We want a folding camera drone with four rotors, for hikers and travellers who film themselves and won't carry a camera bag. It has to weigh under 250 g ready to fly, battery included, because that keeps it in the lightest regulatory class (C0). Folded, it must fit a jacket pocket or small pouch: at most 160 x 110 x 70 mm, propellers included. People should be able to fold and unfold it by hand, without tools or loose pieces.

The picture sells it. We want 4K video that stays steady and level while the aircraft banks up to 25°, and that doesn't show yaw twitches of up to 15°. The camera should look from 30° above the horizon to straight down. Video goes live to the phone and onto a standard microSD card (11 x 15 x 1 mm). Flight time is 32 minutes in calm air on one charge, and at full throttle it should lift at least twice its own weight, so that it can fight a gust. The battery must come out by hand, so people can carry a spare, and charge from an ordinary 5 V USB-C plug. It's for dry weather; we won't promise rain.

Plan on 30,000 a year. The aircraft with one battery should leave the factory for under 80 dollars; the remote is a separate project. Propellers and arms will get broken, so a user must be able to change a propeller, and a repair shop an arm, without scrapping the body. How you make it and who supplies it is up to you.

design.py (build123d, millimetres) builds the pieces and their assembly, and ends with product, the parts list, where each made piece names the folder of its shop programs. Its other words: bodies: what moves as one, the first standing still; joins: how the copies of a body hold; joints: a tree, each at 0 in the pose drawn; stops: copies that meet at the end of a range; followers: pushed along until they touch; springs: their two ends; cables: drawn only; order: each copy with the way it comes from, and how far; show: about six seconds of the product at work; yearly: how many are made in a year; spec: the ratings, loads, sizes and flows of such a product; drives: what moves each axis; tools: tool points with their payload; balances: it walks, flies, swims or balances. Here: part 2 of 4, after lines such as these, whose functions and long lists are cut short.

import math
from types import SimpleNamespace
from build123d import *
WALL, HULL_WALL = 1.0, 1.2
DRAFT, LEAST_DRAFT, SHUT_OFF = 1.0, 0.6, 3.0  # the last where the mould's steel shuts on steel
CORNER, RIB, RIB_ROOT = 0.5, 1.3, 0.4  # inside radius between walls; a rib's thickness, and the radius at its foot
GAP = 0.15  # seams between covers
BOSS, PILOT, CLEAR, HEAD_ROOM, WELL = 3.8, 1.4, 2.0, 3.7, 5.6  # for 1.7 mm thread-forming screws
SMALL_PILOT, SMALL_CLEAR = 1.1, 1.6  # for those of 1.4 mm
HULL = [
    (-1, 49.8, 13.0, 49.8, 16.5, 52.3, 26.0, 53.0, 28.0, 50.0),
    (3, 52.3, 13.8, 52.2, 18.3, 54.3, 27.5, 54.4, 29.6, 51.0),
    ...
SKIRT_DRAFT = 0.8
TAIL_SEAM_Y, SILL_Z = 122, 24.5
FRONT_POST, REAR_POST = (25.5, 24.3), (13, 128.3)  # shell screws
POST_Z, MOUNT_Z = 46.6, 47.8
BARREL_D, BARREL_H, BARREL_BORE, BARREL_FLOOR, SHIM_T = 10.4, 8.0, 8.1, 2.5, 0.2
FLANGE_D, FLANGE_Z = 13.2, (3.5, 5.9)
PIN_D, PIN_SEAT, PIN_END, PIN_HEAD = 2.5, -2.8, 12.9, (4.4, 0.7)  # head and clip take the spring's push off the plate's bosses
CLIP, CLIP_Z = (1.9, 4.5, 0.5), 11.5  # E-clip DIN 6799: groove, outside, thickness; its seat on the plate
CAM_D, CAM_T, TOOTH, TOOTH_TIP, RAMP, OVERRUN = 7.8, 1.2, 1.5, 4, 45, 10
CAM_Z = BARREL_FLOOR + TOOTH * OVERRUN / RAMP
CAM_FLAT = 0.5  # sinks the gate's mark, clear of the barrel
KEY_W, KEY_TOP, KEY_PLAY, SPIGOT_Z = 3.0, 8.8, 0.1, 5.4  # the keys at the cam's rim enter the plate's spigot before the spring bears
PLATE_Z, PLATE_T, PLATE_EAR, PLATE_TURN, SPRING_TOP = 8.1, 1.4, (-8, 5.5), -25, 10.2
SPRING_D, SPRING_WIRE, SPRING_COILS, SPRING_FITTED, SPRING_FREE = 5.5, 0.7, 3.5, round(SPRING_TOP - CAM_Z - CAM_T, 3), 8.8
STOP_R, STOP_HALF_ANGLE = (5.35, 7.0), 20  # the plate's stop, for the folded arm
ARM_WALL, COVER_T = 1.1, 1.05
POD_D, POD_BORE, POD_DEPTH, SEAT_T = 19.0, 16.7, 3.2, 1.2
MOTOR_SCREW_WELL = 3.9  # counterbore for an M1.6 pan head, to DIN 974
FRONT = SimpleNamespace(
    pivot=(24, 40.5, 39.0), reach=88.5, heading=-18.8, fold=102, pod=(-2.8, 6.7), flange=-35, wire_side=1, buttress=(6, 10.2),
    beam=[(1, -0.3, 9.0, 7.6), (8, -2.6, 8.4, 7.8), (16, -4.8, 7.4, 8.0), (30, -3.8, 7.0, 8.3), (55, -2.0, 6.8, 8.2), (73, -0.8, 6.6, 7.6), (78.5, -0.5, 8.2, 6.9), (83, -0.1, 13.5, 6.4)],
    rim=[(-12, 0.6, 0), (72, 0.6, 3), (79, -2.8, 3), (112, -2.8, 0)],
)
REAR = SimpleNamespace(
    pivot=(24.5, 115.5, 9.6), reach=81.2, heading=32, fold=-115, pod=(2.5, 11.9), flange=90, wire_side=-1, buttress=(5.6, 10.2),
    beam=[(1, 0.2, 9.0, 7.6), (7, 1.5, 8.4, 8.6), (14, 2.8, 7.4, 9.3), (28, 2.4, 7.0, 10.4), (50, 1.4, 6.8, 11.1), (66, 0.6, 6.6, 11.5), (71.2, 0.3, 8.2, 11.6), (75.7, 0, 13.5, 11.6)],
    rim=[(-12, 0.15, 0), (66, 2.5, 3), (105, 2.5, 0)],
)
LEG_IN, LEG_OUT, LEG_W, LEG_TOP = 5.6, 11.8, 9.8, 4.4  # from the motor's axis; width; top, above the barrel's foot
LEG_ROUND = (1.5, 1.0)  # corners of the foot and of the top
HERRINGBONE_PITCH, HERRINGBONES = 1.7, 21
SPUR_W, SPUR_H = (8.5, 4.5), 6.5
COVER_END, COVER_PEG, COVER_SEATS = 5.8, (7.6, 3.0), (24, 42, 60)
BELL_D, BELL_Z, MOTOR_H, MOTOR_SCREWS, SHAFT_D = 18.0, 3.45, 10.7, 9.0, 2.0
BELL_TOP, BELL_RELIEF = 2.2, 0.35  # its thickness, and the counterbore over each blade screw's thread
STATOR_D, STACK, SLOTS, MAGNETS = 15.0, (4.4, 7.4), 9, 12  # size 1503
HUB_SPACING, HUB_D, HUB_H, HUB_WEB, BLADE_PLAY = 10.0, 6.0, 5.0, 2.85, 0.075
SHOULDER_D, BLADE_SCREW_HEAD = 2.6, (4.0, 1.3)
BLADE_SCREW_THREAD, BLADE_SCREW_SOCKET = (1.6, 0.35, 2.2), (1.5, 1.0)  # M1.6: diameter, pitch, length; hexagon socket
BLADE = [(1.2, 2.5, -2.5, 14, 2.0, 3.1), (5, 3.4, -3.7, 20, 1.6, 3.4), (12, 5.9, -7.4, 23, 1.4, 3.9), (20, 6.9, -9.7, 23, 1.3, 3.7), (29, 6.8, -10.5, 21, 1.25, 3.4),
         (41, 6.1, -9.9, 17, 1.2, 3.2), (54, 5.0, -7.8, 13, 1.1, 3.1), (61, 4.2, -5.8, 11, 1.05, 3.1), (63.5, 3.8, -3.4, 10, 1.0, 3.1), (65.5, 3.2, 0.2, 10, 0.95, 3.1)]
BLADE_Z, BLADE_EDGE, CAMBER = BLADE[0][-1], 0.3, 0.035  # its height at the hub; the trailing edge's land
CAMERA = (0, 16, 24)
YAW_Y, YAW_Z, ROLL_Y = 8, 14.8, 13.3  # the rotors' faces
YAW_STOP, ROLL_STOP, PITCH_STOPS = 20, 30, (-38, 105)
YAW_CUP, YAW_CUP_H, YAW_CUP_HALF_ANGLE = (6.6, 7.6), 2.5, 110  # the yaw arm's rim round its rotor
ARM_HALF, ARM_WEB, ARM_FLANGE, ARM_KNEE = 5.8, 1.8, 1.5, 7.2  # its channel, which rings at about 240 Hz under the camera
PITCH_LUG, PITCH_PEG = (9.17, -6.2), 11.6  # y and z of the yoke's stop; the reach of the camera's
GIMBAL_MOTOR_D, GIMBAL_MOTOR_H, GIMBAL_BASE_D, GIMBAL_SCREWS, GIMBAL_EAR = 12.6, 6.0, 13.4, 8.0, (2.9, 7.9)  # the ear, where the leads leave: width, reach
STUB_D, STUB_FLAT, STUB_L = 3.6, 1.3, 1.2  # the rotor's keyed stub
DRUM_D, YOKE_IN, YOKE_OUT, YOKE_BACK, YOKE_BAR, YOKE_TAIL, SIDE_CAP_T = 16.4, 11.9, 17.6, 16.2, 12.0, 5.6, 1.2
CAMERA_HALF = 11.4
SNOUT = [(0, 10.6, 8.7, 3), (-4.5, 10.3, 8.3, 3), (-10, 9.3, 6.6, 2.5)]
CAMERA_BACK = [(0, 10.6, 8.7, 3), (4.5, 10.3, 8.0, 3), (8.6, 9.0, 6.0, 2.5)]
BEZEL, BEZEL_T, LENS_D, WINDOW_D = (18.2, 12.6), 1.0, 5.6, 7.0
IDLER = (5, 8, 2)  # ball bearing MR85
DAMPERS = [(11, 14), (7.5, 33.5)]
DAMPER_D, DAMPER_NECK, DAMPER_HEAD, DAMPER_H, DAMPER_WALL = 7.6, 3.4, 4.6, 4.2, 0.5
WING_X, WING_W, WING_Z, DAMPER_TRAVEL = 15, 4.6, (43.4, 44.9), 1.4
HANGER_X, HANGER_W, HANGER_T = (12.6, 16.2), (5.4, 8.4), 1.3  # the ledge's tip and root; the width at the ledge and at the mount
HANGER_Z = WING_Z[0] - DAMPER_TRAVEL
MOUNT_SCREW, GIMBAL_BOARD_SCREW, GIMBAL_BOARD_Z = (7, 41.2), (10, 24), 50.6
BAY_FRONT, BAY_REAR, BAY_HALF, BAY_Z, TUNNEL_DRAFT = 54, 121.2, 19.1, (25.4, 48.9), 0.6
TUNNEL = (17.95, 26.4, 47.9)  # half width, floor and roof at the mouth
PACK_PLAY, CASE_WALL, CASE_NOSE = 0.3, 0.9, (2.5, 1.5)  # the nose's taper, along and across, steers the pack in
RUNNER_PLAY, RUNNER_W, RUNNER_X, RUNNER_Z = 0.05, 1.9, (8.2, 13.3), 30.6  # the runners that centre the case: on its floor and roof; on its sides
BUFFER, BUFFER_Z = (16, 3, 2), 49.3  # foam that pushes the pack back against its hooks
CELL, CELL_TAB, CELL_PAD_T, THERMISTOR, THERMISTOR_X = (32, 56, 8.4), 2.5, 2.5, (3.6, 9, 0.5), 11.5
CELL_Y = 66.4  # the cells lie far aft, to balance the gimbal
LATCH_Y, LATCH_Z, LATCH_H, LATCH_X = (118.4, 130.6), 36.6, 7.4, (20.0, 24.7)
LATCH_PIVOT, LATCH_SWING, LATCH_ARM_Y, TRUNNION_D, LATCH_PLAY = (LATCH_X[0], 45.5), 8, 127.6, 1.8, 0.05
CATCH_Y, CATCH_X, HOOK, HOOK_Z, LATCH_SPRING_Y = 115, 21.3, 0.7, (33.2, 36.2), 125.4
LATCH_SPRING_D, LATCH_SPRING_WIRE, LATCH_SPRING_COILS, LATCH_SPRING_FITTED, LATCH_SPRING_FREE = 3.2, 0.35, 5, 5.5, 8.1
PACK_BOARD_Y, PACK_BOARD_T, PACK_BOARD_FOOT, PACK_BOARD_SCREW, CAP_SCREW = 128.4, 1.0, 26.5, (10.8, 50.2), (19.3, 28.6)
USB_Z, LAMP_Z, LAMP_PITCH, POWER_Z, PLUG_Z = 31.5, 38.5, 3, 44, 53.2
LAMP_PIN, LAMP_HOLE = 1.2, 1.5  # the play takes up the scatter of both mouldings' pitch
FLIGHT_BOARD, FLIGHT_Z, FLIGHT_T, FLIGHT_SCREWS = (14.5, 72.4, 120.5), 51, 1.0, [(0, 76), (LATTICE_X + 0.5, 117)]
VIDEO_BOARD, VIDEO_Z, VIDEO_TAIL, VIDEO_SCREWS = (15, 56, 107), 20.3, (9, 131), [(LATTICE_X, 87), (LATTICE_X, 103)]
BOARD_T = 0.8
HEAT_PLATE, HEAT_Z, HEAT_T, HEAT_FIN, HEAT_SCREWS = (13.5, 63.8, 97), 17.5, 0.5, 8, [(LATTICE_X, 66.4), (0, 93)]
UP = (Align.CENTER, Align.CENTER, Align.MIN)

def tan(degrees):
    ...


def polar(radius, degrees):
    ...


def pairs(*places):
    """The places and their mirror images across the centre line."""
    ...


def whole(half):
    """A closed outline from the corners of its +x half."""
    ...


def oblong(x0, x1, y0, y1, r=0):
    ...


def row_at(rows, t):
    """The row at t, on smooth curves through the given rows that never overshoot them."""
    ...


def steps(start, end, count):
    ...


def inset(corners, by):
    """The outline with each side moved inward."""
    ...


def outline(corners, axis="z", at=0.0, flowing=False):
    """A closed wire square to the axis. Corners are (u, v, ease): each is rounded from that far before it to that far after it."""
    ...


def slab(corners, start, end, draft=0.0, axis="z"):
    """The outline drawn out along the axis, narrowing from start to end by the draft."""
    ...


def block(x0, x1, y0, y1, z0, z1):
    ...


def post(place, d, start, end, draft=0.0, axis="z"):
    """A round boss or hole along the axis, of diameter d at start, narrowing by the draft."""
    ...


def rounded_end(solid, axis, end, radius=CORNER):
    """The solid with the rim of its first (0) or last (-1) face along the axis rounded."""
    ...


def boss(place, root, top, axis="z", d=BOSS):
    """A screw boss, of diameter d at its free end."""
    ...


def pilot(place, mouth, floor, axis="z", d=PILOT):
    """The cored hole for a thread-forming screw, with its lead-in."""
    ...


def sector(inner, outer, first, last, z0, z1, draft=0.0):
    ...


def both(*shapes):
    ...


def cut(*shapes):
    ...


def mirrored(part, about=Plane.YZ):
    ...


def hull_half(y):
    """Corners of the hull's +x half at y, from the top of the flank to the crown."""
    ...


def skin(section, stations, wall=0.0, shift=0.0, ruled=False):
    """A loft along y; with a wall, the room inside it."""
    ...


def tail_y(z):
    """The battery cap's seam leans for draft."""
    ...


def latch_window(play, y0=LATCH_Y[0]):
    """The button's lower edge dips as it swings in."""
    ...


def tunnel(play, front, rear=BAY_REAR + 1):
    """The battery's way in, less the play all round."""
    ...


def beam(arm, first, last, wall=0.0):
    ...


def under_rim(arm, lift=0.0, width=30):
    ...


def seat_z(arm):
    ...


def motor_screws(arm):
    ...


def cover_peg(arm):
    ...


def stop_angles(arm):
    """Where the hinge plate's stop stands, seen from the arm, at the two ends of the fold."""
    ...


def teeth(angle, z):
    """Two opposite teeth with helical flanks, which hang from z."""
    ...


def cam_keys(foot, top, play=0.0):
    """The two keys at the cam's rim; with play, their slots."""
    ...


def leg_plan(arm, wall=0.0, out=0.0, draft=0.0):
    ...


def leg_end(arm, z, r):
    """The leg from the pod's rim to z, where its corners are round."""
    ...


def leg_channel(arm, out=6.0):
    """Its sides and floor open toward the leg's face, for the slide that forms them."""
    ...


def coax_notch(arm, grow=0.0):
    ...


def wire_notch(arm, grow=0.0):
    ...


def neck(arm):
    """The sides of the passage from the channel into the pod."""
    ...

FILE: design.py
def make_arm(arm):
    bottom, top = arm.pod
    centre, seat, roof = (arm.reach, 0), seat_z(arm), seat_z(arm) - SEAT_T
    with BuildPart() as room:
        end = arm.reach - POD_D / 2 - 0.3
        add(beam(arm, 2.5, end + 0.2, ARM_WALL))
        cut(slab([(end - 0.25, 14), (end + 0.1, -7), (end + 3, -7), (end + 3, 14)], -9, 9, axis="y"))
        add(rounded_end(post(centre, POD_BORE, roof, -6, -DRAFT), Axis.Z, -1))
        add(slab(oblong(arm.reach - 12, arm.reach - 7, *neck(arm)), -6, roof, DRAFT))
        cut(post((0, 0), BARREL_D - 0.2, -8, 12, -LEAST_DRAFT))
        walls = [(x, middle + side * (width / 2 - ARM_WALL)) for x in COVER_SEATS for middle, width, _ in [row_at(arm.beam, x)] for side in (1, -1)]
        cut(*(seat - under_rim(arm, COVER_T) for seat in (boss(cover_peg(arm), 14, 0, d=3.5), *(boss(p, 14, 0, d=1.5) for p in walls))))  # the cover's seats
    with BuildPart() as part:
        add(beam(arm, arm.beam[0][0], arm.beam[-1][0]))
        add(post(centre, POD_D - 0.2, top, bottom - 1, -DRAFT))
        cut(room.part)
        cut(under_rim(arm))
        cut(wire_notch(arm))
        # barrel, with the flange whose end meets the plate's stop when the arm is folded
        add(post((0, 0), BARREL_D, FLANGE_Z[0], 0, DRAFT))
        add(post((0, 0), BARREL_D, FLANGE_Z[0], BARREL_H, DRAFT))
        first, last = stop_angles(arm)
        end = (last if arm.flange > 0 else first) + math.copysign(STOP_HALF_ANGLE, arm.flange)
        add(sector(4.5, FLANGE_D / 2, *sorted((end, end + arm.flange)), *FLANGE_Z, 2) - room.part)
        bore = post((0, 0), BARREL_BORE - 0.14, BARREL_FLOOR, BARREL_H + 1, -0.6)
        notches = [tooth & post((0, 0), BARREL_BORE - 0.2, 0, 4) for angle in (first - OVERRUN, last + OVERRUN) for tooth in teeth(angle, BARREL_FLOOR)]
        cut(bore, *notches, post((0, 0), PIN_D + 0.1, -1, 3), post((0, 0), PIN_D + 0.7, 0, 0.35, 45), post((0, 0), BARREL_BORE + 0.6, BARREL_H, BARREL_H - 0.35, 45))
        cut(post(cover_peg(arm), 1.6, 1, 4.4, DRAFT), post((0, 0), BARREL_D + 0.2, BARREL_H, BARREL_H + 2, -20))
        # motor seat
        if arm is FRONT:
            add(leg_end(arm, -arm.pivot[2], LEG_ROUND[0]))
            add(leg_end(arm, LEG_TOP, LEG_ROUND[1]) - post(centre, POD_BORE + 0.5, roof + 0.2, top))
            cut(leg_channel(arm), coax_notch(arm))
        else:
            wide, narrow = (w / 2 for w in SPUR_W)
            wall = post(centre, POD_D + 0.14, bottom, bottom - SPUR_H, 0.6) - post(centre, POD_BORE + 0.35, bottom, bottom - SPUR_H, -0.6)
            add(wall & slab(whole([(narrow, bottom - SPUR_H, 1), (wide, bottom + 0.5, 0)]), arm.reach, arm.reach + 12, axis="x"))
        cut(rounded_end(post(centre, POD_BORE - 0.1, seat, top + 1, -DRAFT), Axis.Z, 0))
        with BuildSketch(Plane.XY.offset(roof)):
            with Locations(centre):
                Circle(2.2)  # the shaft's end
            with Locations((arm.reach - 6.4, 0)):
                SlotOverall(4, 2.4, rotation=90)  # the motor's leads
            with Locations(motor_screws(arm)):
                Circle(0.9)
        extrude(amount=SEAT_T, mode=Mode.SUBTRACT)
    return part.part


def make_arm_cover(arm):
    bottom, roof = arm.pod[0], seat_z(arm) - SEAT_T
    stations = steps(COVER_END, arm.reach - POD_D / 2 - 0.6, 14)
    sides = [[(x, row_at(arm.beam, x)[0] + side * (row_at(arm.beam, min(x, arm.reach - 14))[1] / 2 - ARM_WALL - 0.1)) for x in stations] for side in (1, -1)]
    with BuildPart() as cover:
        with BuildSketch(Plane.XY.offset(-6)):
            with BuildLine():
                for points in sides:
                    Spline(points)
                for k in (0, -1):
                    Line(sides[0][k], sides[1][k])
            make_face()
            with Locations((arm.reach - 9.5, sum(neck(arm)) / 2)):
                Rectangle(5, 4)
            with Locations((arm.reach, 0)):
                Circle(POD_BORE / 2 - 0.05)
        extrude(amount=14)
        add(under_rim(arm, COVER_T), mode=Mode.INTERSECT)
        cut(under_rim(arm))
        if arm is FRONT:
            cut(slab(inset(leg_plan(arm), -0.15), -8, 8))
        add([boss(p, bottom + 0.3, roof, d=MOTOR_SCREW_WELL + 2 * WALL) for p in motor_screws(arm)])
        cut(*(post(p, MOTOR_SCREW_WELL, roof - 1.2, bottom - 1, -DRAFT) for p in motor_screws(arm)), *(post(p, 1.8, bottom, roof + 1) for p in motor_screws(arm)))
        add(post(cover_peg(arm), 1.54, 0.8, 4, DRAFT))
    return cover.part


def make_leg_cover():
    """Built where it sits on the front arm."""
    arm = FRONT
    x, foot = arm.reach + LEG_OUT, 1.4 - arm.pivot[2]
    top, half = LEG_TOP - 1.2, LEG_W / 2 - 0.75
    lean = Plane((x, 0, arm.pod[0]), x_dir=(0, 1, 0), z_dir=(1, 0, -tan(0.6)))  # the leg's drafted face
    y0, y1 = foot - arm.pod[0], top - arm.pod[0]
    with BuildPart() as cover:
        with BuildSketch(lean):
            with Locations((0, (y0 - 0.7 + y1) / 2)):
                RectangleRounded(2 * half, y1 - y0 + 0.7, LEG_ROUND[1])
        extrude(amount=WALL, taper=15)
        with BuildSketch(lean.offset(WALL)):
            with Locations([(0, y0 + 1.4 + k * HERRINGBONE_PITCH) for k in range(HERRINGBONES)]):
                Polygon((0, 0), (3, 3), (3, 4), (0, 1), (-3, 4), (-3, 3), align=None)
        extrude(amount=0.25)
        with BuildSketch(lean):  # tongue in the channel
            with Locations((0, (y0 + y1) / 2)):
                Trapezoid(2 * (LEG_W / 2 - ARM_WALL - 0.15), y1 - y0 - 1, 89.35, rotation=180)
                Trapezoid(2 * (LEG_W / 2 - 2 * ARM_WALL - 0.25), y1 - y0 - 1.2 - 2 * ARM_WALL, 89.35, rotation=180, mode=Mode.SUBTRACT)
        extrude(amount=-2)
    return cover.part


def make_hinge_plate():
    x, y = PLATE_EAR
    top, slot = PLATE_Z + PLATE_T, KEY_W / 2 + KEY_PLAY
    with BuildPart() as plate:
        with BuildSketch(Plane.XY.offset(PLATE_Z)):
            Circle(4.55)
            RectangleRounded(5.6, BARREL_D - 0.2, 1.5)
            Polygon((-0.9, 4.9), (x + 0.3, y + 2.3), (x - 2.3, y), (x - 2.3, -y), (x + 0.3, -y - 2.3), (-0.9, -4.9), align=None)
            with Locations((x, y), (x, -y)):
                Circle(2.4)
                Circle(CLEAR / 2, mode=Mode.SUBTRACT)
        extrude(amount=PLATE_T)
        add([post((0, 0), SPRING_D + 2.6, top, CLIP_Z, 3), slab(oblong(-2.65, 2.65, -4.95, 4.95, 1.4), top, CLIP_Z, 3)])  # cup over the spring and the keys
        add(slab(oblong(x - 2, 0, 1.9 - y, y - 1.9, 0.6), top, top + 0.9, 3))
        add(post((0, 0), BARREL_BORE - 0.2, PLATE_Z, SPIGOT_Z))  # spigot: the barrel's upper bearing
        chamfer(plate.edges().group_by(Axis.Z)[0], 0.3)
        add(sector(*STOP_R, 180 - STOP_HALF_ANGLE, 180 + STOP_HALF_ANGLE, FLANGE_Z[0] + 0.2, PLATE_Z))
        cut(post((0, 0), SPRING_D + 0.4, SPIGOT_Z, SPRING_TOP, LEAST_DRAFT), cam_keys(SPIGOT_Z, SPRING_TOP, KEY_PLAY))
        cut(slab(oblong(-slot - 0.4, slot + 0.4, -5, 5), SPIGOT_Z, SPIGOT_Z + 0.8, 30))  # lead-in for the keys
        cut(post((0, 0), PIN_D + 0.1, SPRING_TOP, CLIP_Z), post((0, 0), PIN_D + 0.7, SPRING_TOP, SPRING_TOP + 0.35, 45))
    return plate.part


def make_hinge_cam():
    seat = CAM_Z + CAM_T
    with BuildPart() as cam:
        add(cam_keys(seat, KEY_TOP))
        cut(post((0, 0), SPRING_D + 0.4, seat, KEY_TOP, -LEAST_DRAFT))
        cut(*both(slab([(KEY_W / 2 - 0.6, KEY_TOP), (KEY_W / 2, KEY_TOP - 0.8), (KEY_W / 2, KEY_TOP)], -5, 5, axis="y")))  # lead-in
        add(post((0, 0), CAM_D, CAM_Z, seat))
        add([tooth & (post((0, 0), CAM_D - 0.2, 0, seat) - post((0, 0), 4.2, 0, seat)) for tooth in teeth(0, CAM_Z)])
        with BuildSketch():
            Circle(PIN_D / 2 + 0.1)
            with Locations((CAM_D / 2, 0)):
                Rectangle(2 * CAM_FLAT, CAM_D)
        extrude(amount=seat, mode=Mode.SUBTRACT)
    return cam.part


def make_hinge_pin():
    with BuildPart() as pin:
        add([post((0, 0), PIN_D, PIN_SEAT, PIN_END), post((0, 0), PIN_HEAD[0], PIN_SEAT, PIN_SEAT - PIN_HEAD[1])])
        chamfer(pin.edges().group_by(Axis.Z)[-1], 0.3)
        with BuildSketch(Plane.XY.offset(CLIP_Z)):
            Circle(PIN_D)
            Circle(CLIP[0] / 2, mode=Mode.SUBTRACT)
        extrude(amount=CLIP[2] + 0.05, mode=Mode.SUBTRACT)
    return pin.part


def make_hinge_clip():
    groove, outside, thickness = CLIP
    with BuildPart() as clip:
        with BuildSketch():
            Circle(outside / 2)
            Circle(groove / 2, mode=Mode.SUBTRACT)
            Polygon((0, 0.78), (-0.6, 0.78), (-2.3, 1), (-2.3, -1), (-0.6, -0.78), (0, -0.78), align=None, mode=Mode.SUBTRACT)
        extrude(amount=thickness)
    return clip.part


def make_ring(bore, outside, height):
    with BuildPart() as ring:
        with BuildSketch():
            Circle(outside / 2)
            Circle(bore / 2, mode=Mode.SUBTRACT)
        extrude(amount=height)
    return ring.part


def make_hinge_spring():
    return make_ring(SPRING_D - 2 * SPRING_WIRE, SPRING_D, SPRING_FITTED)


def make_hinge_shim():
    return make_ring(3, 10, SHIM_T)


def make_front_left_arm():
    return make_arm(FRONT)


def make_front_right_arm():
    return mirrored(make_arm(FRONT))


def make_rear_left_arm():
    return make_arm(REAR)


def make_rear_right_arm():
    return mirrored(make_arm(REAR))


def make_front_left_cover():
    return make_arm_cover(FRONT)


def make_front_right_cover():
    return mirrored(make_arm_cover(FRONT))


def make_rear_left_cover():
    return make_arm_cover(REAR)


def make_rear_right_cover():
    return mirrored(make_arm_cover(REAR))


def make_antenna():  # printed dipole strip, on the leg's inner wall
    with BuildPart() as strip:
        x = FRONT.reach + LEG_IN + ARM_WALL + (FRONT.pod[1] + 1) * tan(0.6)
        with BuildSketch(Plane((x, 0, 0), x_dir=(0, 1, 0), z_dir=(1, 0, tan(0.6)))):
            with Locations((0, -19)):
                RectangleRounded(3.4, 32, 0.5)
        extrude(amount=0.6)
    return strip.part


# ================================================================ rotors
MOTOR_BEARING = (SHAFT_D, 5, 2.5)  # MR52ZZ
MOTOR_BEARING_Z = (0.6, 5.5)


def make_motor_base():
    with BuildPart() as base:
        Cylinder(7.8, 1.8, align=UP)
        with BuildSketch():
            with Locations((-6.6, 0), (6.6, 0)):
                SlotOverall(5, 3.6, rotation=90)
            with Locations((0, MOTOR_SCREWS / 2), (0, -MOTOR_SCREWS / 2)):
                Circle(0.8)
        extrude(amount=1.8, mode=Mode.SUBTRACT)
        Cylinder(3.1, 8, align=UP)
        Cylinder(2, 8, align=UP, mode=Mode.SUBTRACT)
        cut(post((0, 0), MOTOR_BEARING[1], 0, MOTOR_BEARING_Z[0] + MOTOR_BEARING[2]), post((0, 0), MOTOR_BEARING[1], MOTOR_BEARING_Z[1], 8))
    return base.part


def make_motor_stator():
    with BuildPart() as stator:
        with BuildSketch(Plane.XY.offset(STACK[0])):
            Circle(STATOR_D / 2)
            Circle(STATOR_D / 2 - 0.6, mode=Mode.SUBTRACT)
            with PolarLocations(STATOR_D / 2, SLOTS, 180 / SLOTS):
                Rectangle(2, 1, mode=Mode.SUBTRACT)
            Circle(4)
            with PolarLocations(5.5, SLOTS):
                Rectangle(3.4, 1.2)
            Circle(3.1, mode=Mode.SUBTRACT)
        extrude(amount=STACK[1] - STACK[0])
        with BuildSketch(Plane.YZ.offset(4.1), mode=Mode.PRIVATE) as turns:
            with Locations((0, sum(STACK) / 2)):
                RectangleRounded(2.7, 4.8, 1.1)
        coil = extrude(turns.sketch, 2.5, mode=Mode.PRIVATE)
        with PolarLocations(0, SLOTS):
            add(coil)
    return stator.part


def make_motor_bearing():
    return make_ring(MOTOR_BEARING[0] + 0.04, *MOTOR_BEARING[1:])


def make_motor_bell():
    with BuildPart() as bell:
        with BuildSketch(Plane.XY.offset(BELL_Z)):
            Circle(BELL_D / 2)
            Circle(BELL_D / 2 - 0.6, mode=Mode.SUBTRACT)
        extrude(amount=MOTOR_H - BELL_Z)
        chamfer(bell.edges().group_by(Axis.Z)[-1].sort_by(SortBy.LENGTH)[-1], 0.3)
        with BuildSketch(Plane.XY.offset(MOTOR_H)):  # spoked top, with a pad for each blade
            Circle(BELL_D / 2 - 0.5)
            Circle(BELL_D / 2 - 1.2, mode=Mode.SUBTRACT)
            Circle(2.4)
            with PolarLocations(4.6, 6):
                Rectangle(7, 1.1)
            with PolarLocations(HUB_SPACING / 2, 2):
                Circle(2.3)
                Circle(BLADE_SCREW_THREAD[0] / 2, mode=Mode.SUBTRACT)
        extrude(amount=-BELL_TOP)
        cut(*(post(p, BLADE_SCREW_THREAD[0] + 0.1, MOTOR_H, MOTOR_H - BELL_RELIEF) for p in pairs((HUB_SPACING / 2, 0))))
        add([sector(STATOR_D / 2 + 0.2, BELL_D / 2 - 0.5, 360 / MAGNETS * k + 3, 360 / MAGNETS * (k + 1) - 3, STACK[0] - 0.4, STACK[1] + 0.4) for k in range(MAGNETS)])
        add([post((0, 0), SHAFT_D, 0.1, MOTOR_H + 4), post((0, 0), 2.8, 8.05, MOTOR_H + 3.4), post((0, 0), 3.4, 0.25, 0.55)])  # shaft, collar and clip
    return bell.part


def blade_line(s, chordwise):
    """The point of the camber line at s along the blade, from 0 at the trailing edge to 1 at the leading edge."""
    lead, trail, pitch, _, height = row_at(BLADE, s)
    y = trail + (lead - trail) * chordwise
    return Vector(s, y, height + y * tan(pitch) + CAMBER * (lead - trail) * (4 * chordwise * (1 - chordwise) - 0.6))


BLADE_STATIONS = [1.2, 3.5, 6, 9, 12.5, 17, 22, 28, 34, 40, 46, 51, 55, 58.5, 61.3, 63.6, 65.5]
AEROFOIL = [(0, 0), (0.12, 0.45), (0.35, 0.85), (0.65, 1), (0.88, 0.78), (0.97, 0.3)]  # along the chord, share of the thickness over the edge's land


def blade_section(s):
    """From the trailing edge over the top, round the nose and back."""
    extra, nose = row_at(BLADE, s)[3] - BLADE_EDGE, blade_line(s, 1)
    upper, lower = ([blade_line(s, c) + Vector(0, 0, side * (BLADE_EDGE + extra * share) / 2) for c, share in AEROFOIL] + [nose] for side in (1, -1))
    along = [1 - math.sqrt(1 - c) for c, _ in AEROFOIL] + [1]
    return Wire([Edge.make_spline(upper, parameters=along), Edge.make_spline(lower, parameters=along).reversed(), Edge.make_line(lower[0], upper[0])])


def make_blade_a():
    """Turns anticlockwise, seen from above."""
    with BuildPart() as blade:
        add(Solid.make_loft([blade_section(s) for s in BLADE_STATIONS]))
        add([post((0, 0), HUB_D, BLADE_Z, z, DRAFT) for z in (0, HUB_H)])
        cut(post((0, 0), SHOULDER_D + 0.15, 0, HUB_H), post((0, 0), BLADE_SCREW_HEAD[0] + 0.3, HUB_WEB, HUB_H, -DRAFT))
    return blade.part


def make_blade_b():
    return mirrored(make_blade_a(), Plane.XZ)


SHOULDER_L = HUB_WEB + 2 * BLADE_PLAY


def make_blade_screw():
    """Shoulder screw; z = 0 is the shoulder, which seats on the bell."""
    under, (head, height), (d, pitch, length) = SHOULDER_L, BLADE_SCREW_HEAD, BLADE_SCREW_THREAD
    neck = (d - 0.65 * pitch) / 2
    with BuildPart() as screw:
        with BuildSketch(Plane.XZ):
            Polygon((0, -length), (d / 2, -length), (d / 2, -pitch), (neck, -pitch), (neck, 0), (SHOULDER_D / 2, 0), (SHOULDER_D / 2, under), (head / 2, under),
                    (head / 2, under + height - 0.25), (head / 2 - 0.25, under + height), (0, under + height), align=None)
        revolve(axis=Axis.Z)
        with BuildSketch(Plane.XY.offset(under + height)):
            RegularPolygon(BLADE_SCREW_SOCKET[0] / 2, 6, major_radius=False)
        extrude(amount=-BLADE_SCREW_SOCKET[1], mode=Mode.SUBTRACT)
    return screw.part


# ================================================================ gimbal; its pieces are built about the point where roll and pitch cross
GIMBAL_HOLES = [(GIMBAL_SCREWS / 2, 0), (-GIMBAL_SCREWS / 2, 0)]

GIMBAL_BASE_T, GIMBAL_PLATE, MICRO_SEAT = 1.6, 1.3, 2.6  # the screws' seats are sunk to a wall's thickness
SENSOR_BOARD_Y, SENSOR_SCREW = (2.4, 3.2), (6.2, 0)


def stub(place, start, end, axis, play=0.0):
    """The rotor's stub with its flat, or the hole for it."""
    u, v = place
    r = STUB_D / 2 + 1
    flat = oblong(u - STUB_FLAT - play, u + r, v - r, v + r) if axis == "x" else oblong(u - r, u + r, v - STUB_FLAT - play, v + r)
    return post(place, STUB_D + 2 * play, start, end, 0, axis) & slab(flat, start, end, 0, axis)


def make_gimbal_rotor():  # z = 0 is its face
    with BuildPart() as rotor:
        Cylinder(GIMBAL_MOTOR_D / 2, GIMBAL_MOTOR_H - GIMBAL_BASE_T - 0.2, align=UP)
        cut(post((0, 0), GIMBAL_MOTOR_D - 2.2, 1.6, GIMBAL_MOTOR_H), *(post(p, 1.4, 0, 1.6) for p in GIMBAL_HOLES))
        add([stub((0, 0), 0, -STUB_L, "z"), post((0, 0), 1.5, 1, GIMBAL_MOTOR_H - 0.2)])
    return rotor.part


def make_gimbal_stator():  # with its two bearings and Hall sensors
    with BuildPart() as stator:
        add([post((0, 0), GIMBAL_BASE_D, GIMBAL_MOTOR_H, GIMBAL_MOTOR_H - GIMBAL_BASE_T), post((0, 0), 4.6, 1.7, GIMBAL_MOTOR_H)])
        add(block(-GIMBAL_EAR[0] / 2, GIMBAL_EAR[0] / 2, 6, GIMBAL_EAR[1], GIMBAL_MOTOR_H - GIMBAL_BASE_T, GIMBAL_MOTOR_H))
        with BuildSketch(Plane.XY.offset(2)):
            with PolarLocations(3.5, SLOTS):
                RectangleRounded(2.9, 1.6, 0.4)
        extrude(amount=2)
        cut(post((0, 0), 1.54, 0, GIMBAL_MOTOR_H), *(post(p, 1.4, GIMBAL_MOTOR_H, GIMBAL_MOTOR_H - GIMBAL_BASE_T) for p in GIMBAL_HOLES))
    return stator.part


def make_yaw_arm():  # a channel from the yaw rotor's cup to the roll stator's
    under, seat = YAW_Z - GIMBAL_PLATE, ROLL_Y + GIMBAL_MOTOR_H
    back, collar, (bore, rim) = seat + ARM_WEB, YOKE_BACK + 0.6, YAW_CUP
    bend = YAW_Y + bore - 0.8
    bar = Solid.extrude(Face(teardrop(-YOKE_OUT, back=collar)), (2 * YOKE_OUT, 0, 0))
    with BuildPart() as arm:
        add(post((0, 0), GIMBAL_BASE_D + 2 * ARM_FLANGE, collar, back, DRAFT, "y") & block(-9, 9, 0, back, 0, 9))
        cut(block(ARM_FLANGE - ARM_HALF - 0.05, ARM_HALF - ARM_FLANGE + 0.05, 0, seat, 0, 9))
        side = [(YAW_Y + 1.6, under + 0.1), (YOKE_BAR + 0.6, rim), (collar, rim), (collar, 3.6), (seat + 0.1, 3.6), (seat + 0.1, ARM_KNEE + 1), (bend + 1, under + 0.1)]
        plan = oblong(ARM_HALF - ARM_FLANGE - 0.1, ARM_HALF, 0, back)
        flange = slab(plan, under + 0.1, 0, LEAST_DRAFT).fuse(block(ARM_HALF - WALL, ARM_HALF, collar, back, 0, under + 0.1))
        add(both(slab(side, 0, 9, axis="x") & flange))
        cut(post((0, 0), GIMBAL_BASE_D + 0.1, 0, seat, 0, "y"), *(bar.rotate(Axis.Y, way * ROLL_STOP) for way in (1, -1)))  # the flanges are the roll stops
        web = [(YAW_Y, under), (bend, under, 1), (seat, ARM_KNEE, 0.4), (seat, 0), (back, 0), (back, ARM_KNEE + 1.6, 1.6), (YAW_Y + rim + 0.5, YAW_Z, 0.5), (YAW_Y, YAW_Z)]
        add(slab(web, -ARM_HALF, ARM_HALF, axis="x"))
        add([post((0, YAW_Y), 2 * rim, under, YAW_Z), post((0, 0), GIMBAL_BASE_D, seat, back, 0, "y")])
        add(Pos(0, YAW_Y) * sector(bore, rim, 90 - YAW_CUP_HALF_ANGLE, 90 + YAW_CUP_HALF_ANGLE, YAW_Z, YAW_Z + YAW_CUP_H))  # its ends are the yaw stops
        cut(stub((0, YAW_Y), under, YAW_Z, "z", 0.04), *(post((x, YAW_Y), 1.6, under, YAW_Z) for x, _ in GIMBAL_HOLES))
        cut(*(post(p, 1.6, seat, back, 0, "y") for p in GIMBAL_HOLES))
        cut(*(post((x, YAW_Y), MICRO_SEAT, YAW_Z - WALL, under) for x, _ in GIMBAL_HOLES), *(post(p, MICRO_SEAT, seat + WALL, back, 0, "y") for p in GIMBAL_HOLES))
    return arm.part


def teardrop(x, shrink=0.0, back=YOKE_BACK):
    """The outline of the yoke's arm."""
    r = DRUM_D / 2 - shrink
    lean = math.degrees(math.atan2(DRUM_D / 2 - YOKE_TAIL, YOKE_BACK))
    y, z = polar(r, 90 - lean)
    tail = z - (back - shrink - y) * tan(lean)
    a, b, c, d = (Vector(x, *p) for p in ((y, z), (back - shrink, tail), (back - shrink, -tail), (y, -z)))
    return Wire([Edge.make_three_point_arc(d, Vector(x, -r, 0), a), Edge.make_line(a, b), Edge.make_line(b, c), Edge.make_line(c, d)])


def lead_pocket():
    return slab(oblong(8.6, 14.6, -4.0, 4.0, 1), ROLL_Y, YOKE_BACK + 1, -DRAFT, "y")


def pitch_lug():
    """The camera's snout meets its tip, and the peg on the camera's back its top."""
    y, z = PITCH_LUG
    return block(-1.5, 1.5, y, YOKE_BAR + 0.5, z, z - 1.2)


def make_yoke():
    seat = CAMERA_HALF + GIMBAL_MOTOR_H - GIMBAL_BASE_T
    (_, outside, width), ear = IDLER, GIMBAL_EAR[0] / 2 + 0.03
    with BuildPart() as yoke:
        extrude(Face(teardrop(-YOKE_OUT)), 2 * YOKE_OUT, dir=(1, 0, 0))
        chamfer([e for e in yoke.edges().filter_by(Axis.Z).group_by(Axis.Y)[-1]], 0.8)
        add(post((0, 0), GIMBAL_MOTOR_D + 2.8, YOKE_BAR, YOKE_BACK, DRAFT, "y"))
        cut(slab(oblong(-YOKE_IN, YOKE_IN, -12, 12), YOKE_BAR, -10, -0.6, "y"))
        add(pitch_lug())
        # roll rotor's seat, and cored pockets that carry the leads
        cut(post((0, 0), GIMBAL_MOTOR_D + 0.6, ROLL_Y, YOKE_BACK + 1, -DRAFT, "y"), stub((0, 0), YOKE_BAR, ROLL_Y, "y", 0.04).rotate(Axis.Y, 180), *(post(p, 1.6, YOKE_BAR, ROLL_Y, 0, "y") for p in GIMBAL_HOLES))
        cut(*both(lead_pocket()), *(post(p, MICRO_SEAT, ROLL_Y - WALL, YOKE_BAR, 0, "y") for p in GIMBAL_HOLES))
        cut(*both(slab([(8.4, -5.6, 0.6), (15, -4.6, 0.6), (15, 4.6, 0.6), (8.4, 5.6, 0.6)], YOKE_OUT + 0.1, YOKE_IN + 1.3, DRAFT, "x"), block(15, YOKE_OUT, 5, 9, -ear, ear)))
        # left drum: pitch motor, keyed by its ear; right drum: idler bearing
        cut(post((0, 0), GIMBAL_MOTOR_D + 0.4, YOKE_IN - 1, seat, -DRAFT, "x"), post((0, 0), GIMBAL_BASE_D + 0.08, seat, YOKE_OUT, 0, "x"))
        cut(post((0, 0), GIMBAL_BASE_D, -YOKE_IN - 1 - width, -YOKE_OUT, -DRAFT, "x"), post((0, 0), outside + 0.06, -YOKE_IN - 1, -YOKE_OUT, 0, "x"), post((0, 0), outside - 0.8, -YOKE_IN + 1, -YOKE_OUT, 0, "x"))
    return yoke.part


def make_side_cap():
    back = YOKE_BACK - 0.8
    with BuildPart() as cap:
        add(Solid.make_loft([teardrop(YOKE_OUT + x, shrink, back) for x, shrink in ((0, 0.05), (0.5, 0.1), (SIDE_CAP_T, 1.1))], ruled=True))
        cut(Solid.extrude(Face(teardrop(YOKE_OUT + SIDE_CAP_T, 2.3, back)), (-0.15, 0, 0)))  # sunk panel
        add([post((11.6, side * 4.3), 1.4, YOKE_OUT, YOKE_OUT - 1.4, 0, "x") for side in (1, -1)])  # pegs in the yoke's pocket
    return cap.part


def camera_shell(rows):
    """Half of the camera's housing, open at y = 0: a snout through the rows, and half a barrel along the pitch axis."""
    way = math.copysign(1, rows[-1][0])
    section = lambda row, wall: inset(oblong(-row[1], row[1], -row[2], row[2], row[3]), wall)
    with BuildPart() as shell:
        add(post((0, 0), DRUM_D - 0.3, -12, 12, 0, "x") & slab(oblong(-CAMERA_HALF, CAMERA_HALF, -10, 10), 0, 10 * way, 0.6, "y"))
        add(Solid.make_loft([outline(section(r, 0), "y", r[0], flowing=True) for r in rows]))
        cut(Solid.make_loft([outline(section(r, WALL), "y", r[0] - way * WALL * k / 2 - way * 0.2 * (k == 0), flowing=True) for k, r in enumerate(rows)]))
        cut(stub((0, 0), 9, 12, "x", 0.03), post((0, 0), IDLER[0] + 0.06, -9, -12, 0, "x"))
    return shell.part


def lens_eye(d, half, start, end):
    return post((0, 0), d, start, end, 0, "y") & block(-d, d, start, end, -half, half)


def make_camera_front():
    with BuildPart() as front:
        add(camera_shell(SNOUT))
        cut(lens_eye(11.5, 4.9, SNOUT[-1][0] - 1, SNOUT[-1][0] + 2))
    return front.part


def make_camera_back():
    rear = CAMERA_BACK[-1][0]
    with BuildPart() as back:
        add(camera_shell(CAMERA_BACK))
        add([boss(p, rear - 0.5, SENSOR_BOARD_Y[1], "y", 3.2) for p in pairs(SENSOR_SCREW)])
        cut(*(post(p, SMALL_PILOT, SENSOR_BOARD_Y[1], rear - WALL, 0, "y") for p in pairs(SENSOR_SCREW)))
        add(slab([(rear - 0.5, 0.58), (PITCH_PEG, 0.83), (PITCH_PEG, 1.98), (rear - 0.5, 2.18)], -0.7, 0.7, axis="x") - pitch_lug().rotate(Axis.X, -PITCH_STOPS[0]))
        for side in (1, -1):  # tongues that locate the front half
            add(slab([(-1.2, side * 6.7), (-1.2, side * 7.45), (0, side * 7.55), (0, side * 8), (4.5, side * 7.4), (6, side * 6.6)], -0.5, 0.5, axis="x"))
    return back.part


def make_bezel():
    face, (w, h) = SNOUT[-1][0], BEZEL
    front, floor = face - BEZEL_T, face + 1.5
    with BuildPart() as bezel:
        add(slab(whole([(w / 2 - 0.5, -h / 2, 1.8), (w / 2 + 0.3, 0, 4), (w / 2 - 0.5, h / 2, 1.8)]), face, front, 20, "y"))
        add(lens_eye(11.4, 4.85, face, floor))
        cut(*(lens_eye(d, 4.2, front, front + depth) for d, depth in ((11.8, 0.4), (9.8, 0.9), (7.8, 1.5))), post((0, 0), LENS_D, front, floor, 0, "y"))
    return bezel.part


def make_camera_window():
    with BuildPart() as window:
        add(post((0, 0), WINDOW_D, SNOUT[-1][0] + 1.5, SNOUT[-1][0] + 2, 0, "y"))
    return window.part


def make_camera_module():  # lens, holder and sensor board
    front, back = SENSOR_BOARD_Y
    with BuildPart() as module:
        add(slab(oblong(-8, 8, -5.8, 5.8, 1.5), front, back, 0, "y"))
        add([slab(oblong(-4.3, 4.3, -4.3, 4.3, 0.8), front, -2, 0, "y"), post((0, 0), WINDOW_D, -2, SNOUT[-1][0] + 2.2, 0, "y")])
        cut(*(post(p, 1.6, front, back, 0, "y") for p in pairs(SENSOR_SCREW)))
    return module.part


IDLER_AXLE = (4.7, 3.6, 5.8, 0.5)  # shank length, bore, head diameter, head height
BUSH_PROUD = 0.15


def make_idler_axle():
    """z = 0 is the shoulder under its head."""
    length, bore, head, height = IDLER_AXLE
    r = IDLER[0] / 2 - 0.005
    with BuildPart() as axle:
        with BuildSketch(Plane.XZ):
            Polygon((bore / 2, -length), (r - 0.3, -length), (r, -length + 0.3), (r, 0), (head / 2, 0), (head / 2, height), (bore / 2, height), align=None)
        revolve(axis=Axis.Z)
    return axle.part


def make_cable_bush():  # lines the axle and stands out at both ends; the camera's plug, 2.8 across, and the gyro's flat tail, 2.5, pass through it
    return make_ring(3, 3.5, IDLER_AXLE[0] + IDLER_AXLE[3] + 2 * BUSH_PROUD)


def make_idler_bearing():
    return make_ring(*IDLER)


def ear_notch(grow=0.0):
    half = GIMBAL_EAR[0] / 2 + 0.1 + grow
    return block(-half, half, YAW_Y, YAW_Y + GIMBAL_EAR[1] + 1, YAW_Z, YAW_Z + GIMBAL_MOTOR_H + grow)


def wing_plan():
    return oblong(GIMBAL_BASE_D / 2 + 0.2, WING_X, YAW_Y - WING_W / 2, YAW_Y + WING_W / 2)


def make_damper_plate():
    seat, foot = YAW_Z + GIMBAL_MOTOR_H, MOUNT_Z - DAMPER_H - WALL - CAMERA[2]
    eyes = [(x, y - CAMERA[1]) for x, y in pairs(*DAMPERS)]
    bore, visor = GIMBAL_BASE_D + 0.1, 180 - YAW_CUP_HALF_ANGLE - YAW_STOP
    with BuildPart() as plate:
        with BuildSketch(Plane.XY.offset(foot)):
            for eye in eyes:
                SlotCenterPoint(((eye[0]) / 2, (eye[1] + YAW_Y) / 2), eye, DAMPER_HEAD + 1.4)
            with Locations(eyes):
                Circle(DAMPER_NECK / 2, mode=Mode.SUBTRACT)
        extrude(amount=WALL)
        add(post((0, YAW_Y), bore + 2.1, foot, seat + WALL, DRAFT))  # cup over the yaw stator
        add(Pos(0, YAW_Y) * sector(bore / 2, bore / 2 + 0.95, -90 - visor, -90 + visor, foot, YAW_Z + YAW_CUP_H - 1.2))  # yaw stop
        add(both(slab(wing_plan(), *(z - CAMERA[2] for z in WING_Z), DRAFT)))
        cut(post((0, YAW_Y), bore, foot, seat), ear_notch(), *(post((x, YAW_Y), 1.6, seat, seat + WALL) for x, _ in GIMBAL_HOLES))
    return plate.part


def make_damper():
    """z = 0 is its middle."""
    neck, head, h = DAMPER_NECK / 2, DAMPER_HEAD / 2, DAMPER_H / 2
    bore, shoulder, lip = neck - DAMPER_WALL, head - 0.2, h + WALL
    with BuildPart() as damper:
        with BuildSketch(Plane.XZ):
            with BuildLine():
                for side in (1, -1):
                    Polyline(*((r, side * z) for r, z in ((shoulder, h), (neck, h), (neck, lip), (head, lip), (head, lip + 0.4), (neck - 0.1, lip + 0.9), (bore, lip + 0.9), (bore, h - 0.4))))
                ThreePointArc((shoulder, h), (DAMPER_D / 2, 0), (shoulder, -h))
                ThreePointArc((bore, h - 0.4), (DAMPER_D / 2 - DAMPER_WALL, 0), (bore, 0.4 - h))
            make_face()
        revolve(axis=Axis.Z)
    return damper.part


def hanger_plan(inside, outside, width=HANGER_W[0]):
    y = CAMERA[1] + YAW_Y
    return oblong(inside, outside, y - width / 2, y + width / 2)


def hanger():
    """A ledge, on a leg that leans and widens up to the mount."""
    tip, root = HANGER_X
    top = root + (MOUNT_Z - HANGER_Z) * tan(SHUT_OFF)
    leg = Solid.make_loft([outline(hanger_plan(x, x + HANGER_T, width), "z", z) for x, width, z in zip((root, top), HANGER_W, (HANGER_Z, MOUNT_Z))], ruled=True)
    return leg.fuse(slab(hanger_plan(tip, root + HANGER_T), HANGER_Z, HANGER_Z - HANGER_T, SHUT_OFF))


def hanger_window(grow=0.0):
    """From a hanger's ledge up through the mount."""
    return slab(inset(hanger_plan(*HANGER_X), -grow), HANGER_Z - grow, GIMBAL_BOARD_Z, -SHUT_OFF)


def make_gimbal_mount():
    x, y = FRONT_POST
    rear = MOUNT_SCREW[1] + 2.8
    with BuildPart() as mount:
        add(slab(whole([(14, 10.5, 2), (21, 18.5, 2), (x + 2.8, y - 3, 2), (x + 2.8, y + 2.8, 2), (14, 29.5, 2), (10.9, 32, 1), (10.9, rear, 2)]), MOUNT_Z, MOUNT_Z + WALL))
        add([boss(p, MOUNT_Z + WALL / 2, z) for p in pairs(GIMBAL_BOARD_SCREW) for z in (GIMBAL_BOARD_Z, MOUNT_Z - 1.6)])
        cut(*both(hanger_window()))
        add(both(hanger()))
        with BuildSketch(Plane.XY.offset(MOUNT_Z)):
            with Locations((0, CAMERA[1] + YAW_Y - 1.5)):
                RectangleRounded(13, 15, 2)
            with Locations((0, 39.5)):
                SlotOverall(9.6, 3.6)  # the gimbal's cables
            with Locations(pairs(*DAMPERS)):
                Circle(DAMPER_NECK / 2)
            with Locations(pairs(FRONT_POST, MOUNT_SCREW)):
                Circle(CLEAR / 2)
        extrude(amount=WALL, mode=Mode.SUBTRACT)
        cut(*(pilot(p, GIMBAL_BOARD_Z, MOUNT_Z - 1.6) for p in pairs(GIMBAL_BOARD_SCREW)))
    return mount.part


# ================================================================ battery
CASE_FLANGE = (122.5, 123.5)
# y, height of the cap's foot, how far its flanks spread onto the bulges, and from what height
CAP_FOOT = [(120, SILL_Z + 0.2, 2.6, 30.4), (128, SILL_Z + 0.45, 1.0, 30.6), (133, SILL_Z + 1.0, 0.2, 32), (135.5, SILL_Z + 2, 0.1, 33.5), (137, SILL_Z + 3.2, 0.1, 35)]
SPRING_SEAT_X, LATCH_WING, CAP_BOSS = 17.7, 1.0, 3.2
PLUG_BLADES, PLUG_PITCH, PLUG_LEAD_IN = 5, 2.5, 0.5
USB_C = (8.94, 3.26, 7.5)  # the receptacle's shell, to the USB Type-C standard
POWER_D, POWER_PLAY, SWITCH_H, SWITCH_TRAVEL = 5.0, 0.2, 2.0, 0.25
CAP_DEPTH = HULL[-1][0] - WALL - PACK_BOARD_Y - PACK_BOARD_T  # from the pack board's face to the cap's rear wall
LAMPS = [((k - 1.5) * LAMP_PITCH, LAMP_Z) for k in range(4)]


def cap_section(y):
    foot, flare, knee = row_at(CAP_FOOT, y)
    half = [(x - 0.012 * (y - TAIL_SEAM_Y) * (x > 0), z, r) for x, z, r in hull_half(y)]
    flank = lambda z: half[0][0] + (half[0][1] - z) * tan(SKIRT_DRAFT)
    return whole([(flank(foot) + flare, foot, 2.2), (flank(knee), knee, 1.5), *half])


def make_battery_cap():
    end = HULL[-1][0]
    stations = [121, 122.6, 124.2, 125.8, 127.4, 129, 130.5, 131.9, 133.1, 134.1, 134.9, 135.6, 136.15, 136.6, end]
    board, flange, bearing = PACK_BOARD_Y + PACK_BOARD_T, CASE_FLANGE[1], LATCH_ARM_Y + LATCH_PLAY
    sill = latch_window(0.25)[0][1]
    with BuildPart() as room:
        add(skin(cap_section, stations, WALL - 0.05, -WALL))
        cut(*(boss(p, end, y, "y", CAP_BOSS) for place, y in ((PACK_BOARD_SCREW, board), (CAP_SCREW, flange)) for p in pairs(place)))
        cut(*(slab(oblong(x - 0.45, x + 0.45, 20, z), flange, end, -LEAST_DRAFT, "y") for x, z in pairs(CAP_SCREW)))
        cut(*(boss(p, end, bearing, "y") for p in pairs(LATCH_PIVOT)))
        cut(*both(slab(oblong(LATCH_X[0] + LATCH_WING + 0.05, 25, sill - 1.15, sill - 0.05), flange, end, -LEAST_DRAFT, "y")))  # the latches' wings rest on these
        cut(*both(slab(oblong(6, 7, 20, PACK_BOARD_FOOT + 1.3), board, end, -LEAST_DRAFT, "y")))  # and the board's foot on these
    with BuildPart() as cap:
        add(skin(cap_section, stations))
        cut(room.part)
        cut(slab([(tail_y(70) + GAP, 70), (tail_y(20) + GAP, 20), (110, 20), (110, 70)], -40, 40, axis="x"))
        cut(*both(slab(latch_window(0.25, 118), 18.5, 27, axis="x")))
        cut(*(pilot(p, y, y + depth, "y", SMALL_PILOT) for place, y, depth in ((PACK_BOARD_SCREW, board, 3.8), (CAP_SCREW, flange, 6)) for p in pairs(place)))
        cut(*(pilot(p, bearing, bearing + 1.6, "y", TRUNNION_D + 0.12) for p in pairs(LATCH_PIVOT)))
        with BuildSketch(Plane.XZ.offset(-end)):
            with Locations((0, USB_Z)):
                SlotOverall(USB_C[0] + 0.5, USB_C[1] + 0.4)
            with Locations((0, POWER_Z)):
                Circle(POWER_D / 2 + 0.2)
            with Locations(LAMPS):
                Circle(LAMP_HOLE / 2)
        extrude(amount=1.5, mode=Mode.SUBTRACT)
    return cap.part


def case_shell(play, wall=0.0):
    """The case with its tapered nose; with a wall, the room in it."""
    (half, floor, roof), (along, across) = TUNNEL, CASE_NOSE
    tip = inset(oblong(-half, half, floor, roof, 3.4), PACK_PLAY + across + 0.55 * wall + (BAY_REAR - CELL_Y) * tan(TUNNEL_DRAFT))
    front = CELL_Y - along - 0.4 + wall
    nose = rounded_end(slab(tip, front, BAY_REAR + 9, -math.degrees(math.atan2(across, along)), "y"), Axis.Y, 0, CORNER + CASE_WALL - wall)
    return tunnel(play + wall, front - 1, CASE_FLANGE[0] + 2 * wall) & nose


def screw_wells(grow=0.0):
    """In the posts that carry the pack board."""
    return [post(p, CAP_BOSS + 2 * grow, CASE_FLANGE[0], PACK_BOARD_Y - WALL + grow, DRAFT, "y") for p in pairs(PACK_BOARD_SCREW)]


def make_battery_case():
    (y0, y1), (x, z), w = CASE_FLANGE, LATCH_PIVOT, RUNNER_W / 2
    pressed = lambda at: x - (z - at) * tan(LATCH_SWING)  # the back of a button that is pressed right in
    strips = [oblong(RUNNER_X[0] - w, RUNNER_X[0] + w, 20, 30), oblong(RUNNER_X[1] - w, RUNNER_X[1] + w, 44, 54), oblong(14, 24, RUNNER_Z - w, RUNNER_Z + w)]
    (_, low, _), _, (_, high, _), _ = latch_window(0.25)
    with BuildPart() as case:
        add(case_shell(PACK_PLAY))
        add(Solid.extrude(Face(outline(inset(cap_section(y1 + WALL), WALL + 0.03), "y", y0, flowing=True)), Vector(0, y1 - y0, 0)))
        fillet(case.faces().filter_by(Plane.XZ).sort_by(Axis.Y)[-2].inner_wires()[0].edges(), CORNER)  # the flange's root
        add(both(*(slab(strip, y0, CELL_Y - 1, LEAST_DRAFT, "y") & case_shell(RUNNER_PLAY) for strip in strips)))
        cut(case_shell(PACK_PLAY, CASE_WALL))
        cut(*both(block(pressed(low) - 0.1, 26, y0, y1, low, high)))
        cut(block(-7.6, 7.6, y0, y1, PLUG_Z - 1.9, PLUG_Z + 1.9))  # the window holds the blade socket
        r = LATCH_SPRING_D / 2 + 0.15
        cheek = [(pressed(LATCH_Z + v), LATCH_Z + v) for v in (-r - 1.1, -r, r, r + 1.1)]
        seat = [(SPRING_SEAT_X - 1, cheek[0][1]), *cheek[:2], (SPRING_SEAT_X, LATCH_Z - r), (SPRING_SEAT_X, LATCH_Z + r), *cheek[2:], (SPRING_SEAT_X - 1, cheek[3][1])]
        add(both(slab(seat, y1, LATCH_SPRING_Y + 2.2, LEAST_DRAFT, "y")))  # seats of the latch springs
        add([boss(p, y1, PACK_BOARD_Y, "y", CAP_BOSS + 1.8) for p in pairs(PACK_BOARD_SCREW)])
        add(slab(oblong(-9, 9, PACK_BOARD_FOOT - 0.1, PACK_BOARD_FOOT + 1), y1, PACK_BOARD_Y, LEAST_DRAFT, "y"))  # ledge that backs the board under the charging socket
        cut(*screw_wells(), *(post(p, SMALL_CLEAR, y0, PACK_BOARD_Y, 0, "y") for p in pairs(PACK_BOARD_SCREW, CAP_SCREW)))
        cut(*(post(p, TRUNNION_D + 0.1, y0, y1, 0, "y") for p in pairs(LATCH_PIVOT)))
    return case.part


def make_latch_button():
    """The left one."""
    (y0, y1), (x0, x1), z = LATCH_Y, LATCH_X, LATCH_PIVOT[1]
    pad = oblong(y0, y1, LATCH_Z - LATCH_H / 2, LATCH_Z + LATCH_H / 2, 1.2)
    top, front, floor, catch = pad[2][1], CASE_FLANGE[1] + LATCH_PLAY, SPRING_SEAT_X + LATCH_SPRING_FITTED, CATCH_Y - LATCH_PLAY
    with BuildPart() as button:
        add(slab(pad, x0, x1 - 1.2, DRAFT, "x"))
        add([slab(inset(pad, by), x1 - a, x1 - b, 15, "x") for by, a, b in ((0.5, 1.2, 0.6), (1.2, 0.6, 0.2))])  # terraces
        with BuildSketch(Plane.YZ.offset(x1 - 0.2)):  # grip
            with Locations(((y0 + y1) / 2, LATCH_Z)), GridLocations(0, 1.3, 1, 3):
                SlotOverall(y1 - y0 - 3.8, 0.8)
        extrude(amount=0.2)
        with BuildSketch(Plane.XZ.offset(-front)):  # arm, and the wing that stops it on the cap
            Polygon((x0, top - 0.7), (x0 + LATCH_WING, top - 0.7), (x0 + LATCH_WING, z), (x0 - LATCH_WING, z), (x0 - LATCH_WING, top + 0.3), align=None)
            with Locations(LATCH_PIVOT):
                Circle(LATCH_WING)
            with Locations((x0, pad[0][1] + 0.2)):
                Rectangle(LATCH_WING, 1.8, align=(Align.MIN, Align.MAX))
        extrude(amount=front - LATCH_ARM_Y)
        add(post(LATCH_PIVOT, TRUNNION_D, CASE_FLANGE[0] - 0.2, LATCH_ARM_Y + 1.4, 0, "y"))
        add(slab([(x0, y0 + 1), (x0, CATCH_Y - 3.6), (x0 + 0.8, CATCH_Y - 3.6), (CATCH_X + HOOK, CATCH_Y - 0.7), (CATCH_X + HOOK, catch), (CATCH_X - 0.15, catch), (CATCH_X - 0.15, y0 + 1)], *HOOK_Z))  # hook
        cut(post((LATCH_SPRING_Y, LATCH_Z), LATCH_SPRING_D + 0.8, x0, floor, 3, "x"))
        cut(*(slab(oblong(a, b, pad[0][1] + 1.2, top - 1.2, 0.5), x0, floor - 0.5, DRAFT, "x") for a, b in ((y0 + 1.2, LATCH_SPRING_Y - 2.9), (LATCH_SPRING_Y + 2.9, y1 - 1))))
    return button.part


def make_right_latch_button():
    return mirrored(make_latch_button())


def make_latch_spring():
    return make_ring(LATCH_SPRING_D - 2 * LATCH_SPRING_WIRE, LATCH_SPRING_D, LATCH_SPRING_FITTED)


def make_cell():
    w, length, t = CELL
    with BuildPart() as cell:
        add(slab(oblong(-w / 2, w / 2, -t / 2, t / 2, 2.2), 0, length, 0, "y"))
        add([block(x - 2.5, x + 2.5, length, length + CELL_TAB, -0.1, 0.1) for x in (-7, 7)])  # tabs
    return cell.part


CELL_PAD_OUTLINE = oblong(-13, 13, -6, 6, 1.5)


def make_cell_pad():  # as cut; the cells squeeze it by a third, and it leaves them room to swell
    with BuildPart() as pad:
        add(slab(CELL_PAD_OUTLINE, 0, CELL_PAD_T))
    return pad.part


def make_thermistor():
    with BuildPart() as sensor:
        Box(*THERMISTOR, align=UP)
    return sensor.part


BUFFER_OUTLINE = oblong(-BUFFER[0] / 2, BUFFER[0] / 2, -BUFFER[1] / 2, BUFFER[1] / 2, 0.8)


def make_pack_buffer():  # as cut; the bay squeezes it by a third
    with BuildPart() as pad:
        add(slab(BUFFER_OUTLINE, 0, BUFFER[2]))
    return pad.part


def make_power_button():  # z = 0 is the pack board's face
    wall = CAP_DEPTH
    with BuildPart() as button:
        add([post((0, 0), POWER_D + 1.6, wall - 0.9, wall), post((0, 0), POWER_D, wall, wall + WALL + POWER_PLAY + SWITCH_TRAVEL, 3), post((0, 0), 2.2, wall - 0.9, SWITCH_H + POWER_PLAY, DRAFT)])
    return button.part


def make_light_guide():  # z = 0 is the pack board's face
    wall = CAP_DEPTH
    with BuildPart() as guide:
        add(slab(oblong(-2 * LAMP_PITCH, 2 * LAMP_PITCH, -1.2, 1.2, 0.8), wall - 1, wall))
        add([part for x, _ in LAMPS for part in (post((x, 0), LAMP_PIN, wall, wall + WALL), post((x, 0), 1.7, wall - 1, 1.2, 1.5))])
    return guide.part


def make_switch_body():
    with BuildPart() as body:
        Box(4.5, 4.5, SWITCH_H - 0.5, align=UP)
        cut(post((0, 0), 2.1, 0.5, SWITCH_H))
    return body.part


def make_switch_plunger():
    with BuildPart() as plunger:
        add(post((0, 0), 2, 0.5 + SWITCH_TRAVEL, SWITCH_H))
    return plunger.part


def make_usb_socket():
    w, h, depth = USB_C
    with BuildPart() as socket:
        with BuildSketch():
            SlotOverall(w, h)
        extrude(amount=depth)
        with BuildSketch(Plane.XY.offset(depth)):
            SlotOverall(8.34, 2.56)
            Rectangle(6.69, 0.7, mode=Mode.SUBTRACT)
        extrude(amount=-6.2, mode=Mode.SUBTRACT)
    return socket.part


def plug_blades(start, end, play=0.0, taper=0.0):
    return [slab(inset(oblong(x - 0.25, x + 0.25, PLUG_Z - 1.1, PLUG_Z + 1.1), -play), start, end, taper, "y") for x in steps(-2 * PLUG_PITCH, 2 * PLUG_PITCH, PLUG_BLADES)]


def make_battery_plug():
    edge, tip = FLIGHT_BOARD[2], PACK_BOARD_Y - 1.5
    with BuildPart() as plug:
        add([block(-7, 7, edge - 5, edge, FLIGHT_Z + FLIGHT_T, PLUG_Z + 1.8), *plug_blades(edge, tip - PLUG_LEAD_IN), *plug_blades(tip - PLUG_LEAD_IN, tip, taper=18)])
    return plug.part


def make_battery_socket():  # its sprung contacts take up the slots' play
    face = CASE_FLANGE[0] + 0.1
    with BuildPart() as socket:
        add(block(-7.5, 7.5, face, PACK_BOARD_Y, PLUG_Z - 1.8, PLUG_Z + 1.8))
        cut(*plug_blades(face, PACK_BOARD_Y - 0.8, 0.25), *plug_blades(face, face + 2 * PLUG_LEAD_IN, PLUG_LEAD_IN + 0.05, 20))
    return socket.part


# ================================================================ boards and sensors
FLIGHT_OUTLINE = oblong(-FLIGHT_BOARD[0], FLIGHT_BOARD[0], *FLIGHT_BOARD[1:], 1.5)
VIDEO_OUTLINE = whole([(VIDEO_BOARD[0], VIDEO_BOARD[1], 1.5), (VIDEO_BOARD[0], VIDEO_BOARD[2], 1.5), (VIDEO_TAIL[0], VIDEO_BOARD[2] + 3, 1), (VIDEO_TAIL[0], VIDEO_TAIL[1], 1.5)])
GIMBAL_OUTLINE = oblong(-13, 13, 12.5, 37, 1.5)
PACK_OUTLINE = whole([(15.5, PACK_BOARD_FOOT, 1.5), (15.5, 49.5, 1), (8, 54.9, 1)])
COMPASS_OUTLINE = oblong(-4.2, 4.2, -4.7, 4.7, 1)
# Where the cables meet the boards: x, y and the turn of each socket, whose mouth faces -y at 0
PHASE_HOLES, PHASE_PITCH = [(13, 86.2), (13, 106.4)], 3.4
FLIGHT_SOCKETS = [(-12.1, 77.2, -90), (12.1, 77.2, 90), (12.1, 96.2, 90)]  # satellite module, gimbal board, video board
GIMBAL_SOCKETS = [(10.6, 31.5, 90), (-10.6, 31.5, -90), (2, 34.2, -90), (-4.2, 34.2, 180)]  # flight board, compass, the flat cables of the motors and of the camera's gyro
VIDEO_SOCKETS = [(-12.6, 95, -90), (4, 104, 0), (0, 60.2, 0)]  # flight board; upright, clear of the heat plate: flow sensor, camera. The board lies turned over
AERIAL_SOCKET, COMPASS_SOCKET, CELL_HOLES = (9.6, 59.6), (0, 2.4), [(12.5, 31), (12.5, 37), (-12.5, 31)]  # cells: plus, middle, minus
THERMISTOR_HOLES = [(-13.6, 34.6), (-13.6, 36.6)]
HEAT_POST_HOLE = BOSS + 0.6


def make_board(corners, holes, thickness=BOARD_T):
    with BuildPart() as board:
        add(slab(corners, 0, thickness))
        for place, d in holes:
            cut(post(place, d, 0, thickness))
    return board.part


FLIGHT_HOLES = [(p, SMALL_CLEAR) for p in pairs(*FLIGHT_SCREWS)]
VIDEO_HOLES = [(p, CLEAR) for p in pairs(*VIDEO_SCREWS)] + [(p, HEAT_POST_HOLE) for p in pairs(*HEAT_SCREWS)]
GIMBAL_BOARD_HOLES = [(p, CLEAR) for p in pairs(GIMBAL_BOARD_SCREW)]
PACK_HOLES = [(p, SMALL_CLEAR) for p in pairs(PACK_BOARD_SCREW)]


def make_flight_board():
    return make_board(FLIGHT_OUTLINE, FLIGHT_HOLES, FLIGHT_T)


def make_video_board():
    return make_board(VIDEO_OUTLINE, VIDEO_HOLES)


def make_gimbal_board():
    return make_board(GIMBAL_OUTLINE, GIMBAL_BOARD_HOLES)


def make_pack_board():
    return make_board(PACK_OUTLINE, PACK_HOLES, PACK_BOARD_T)
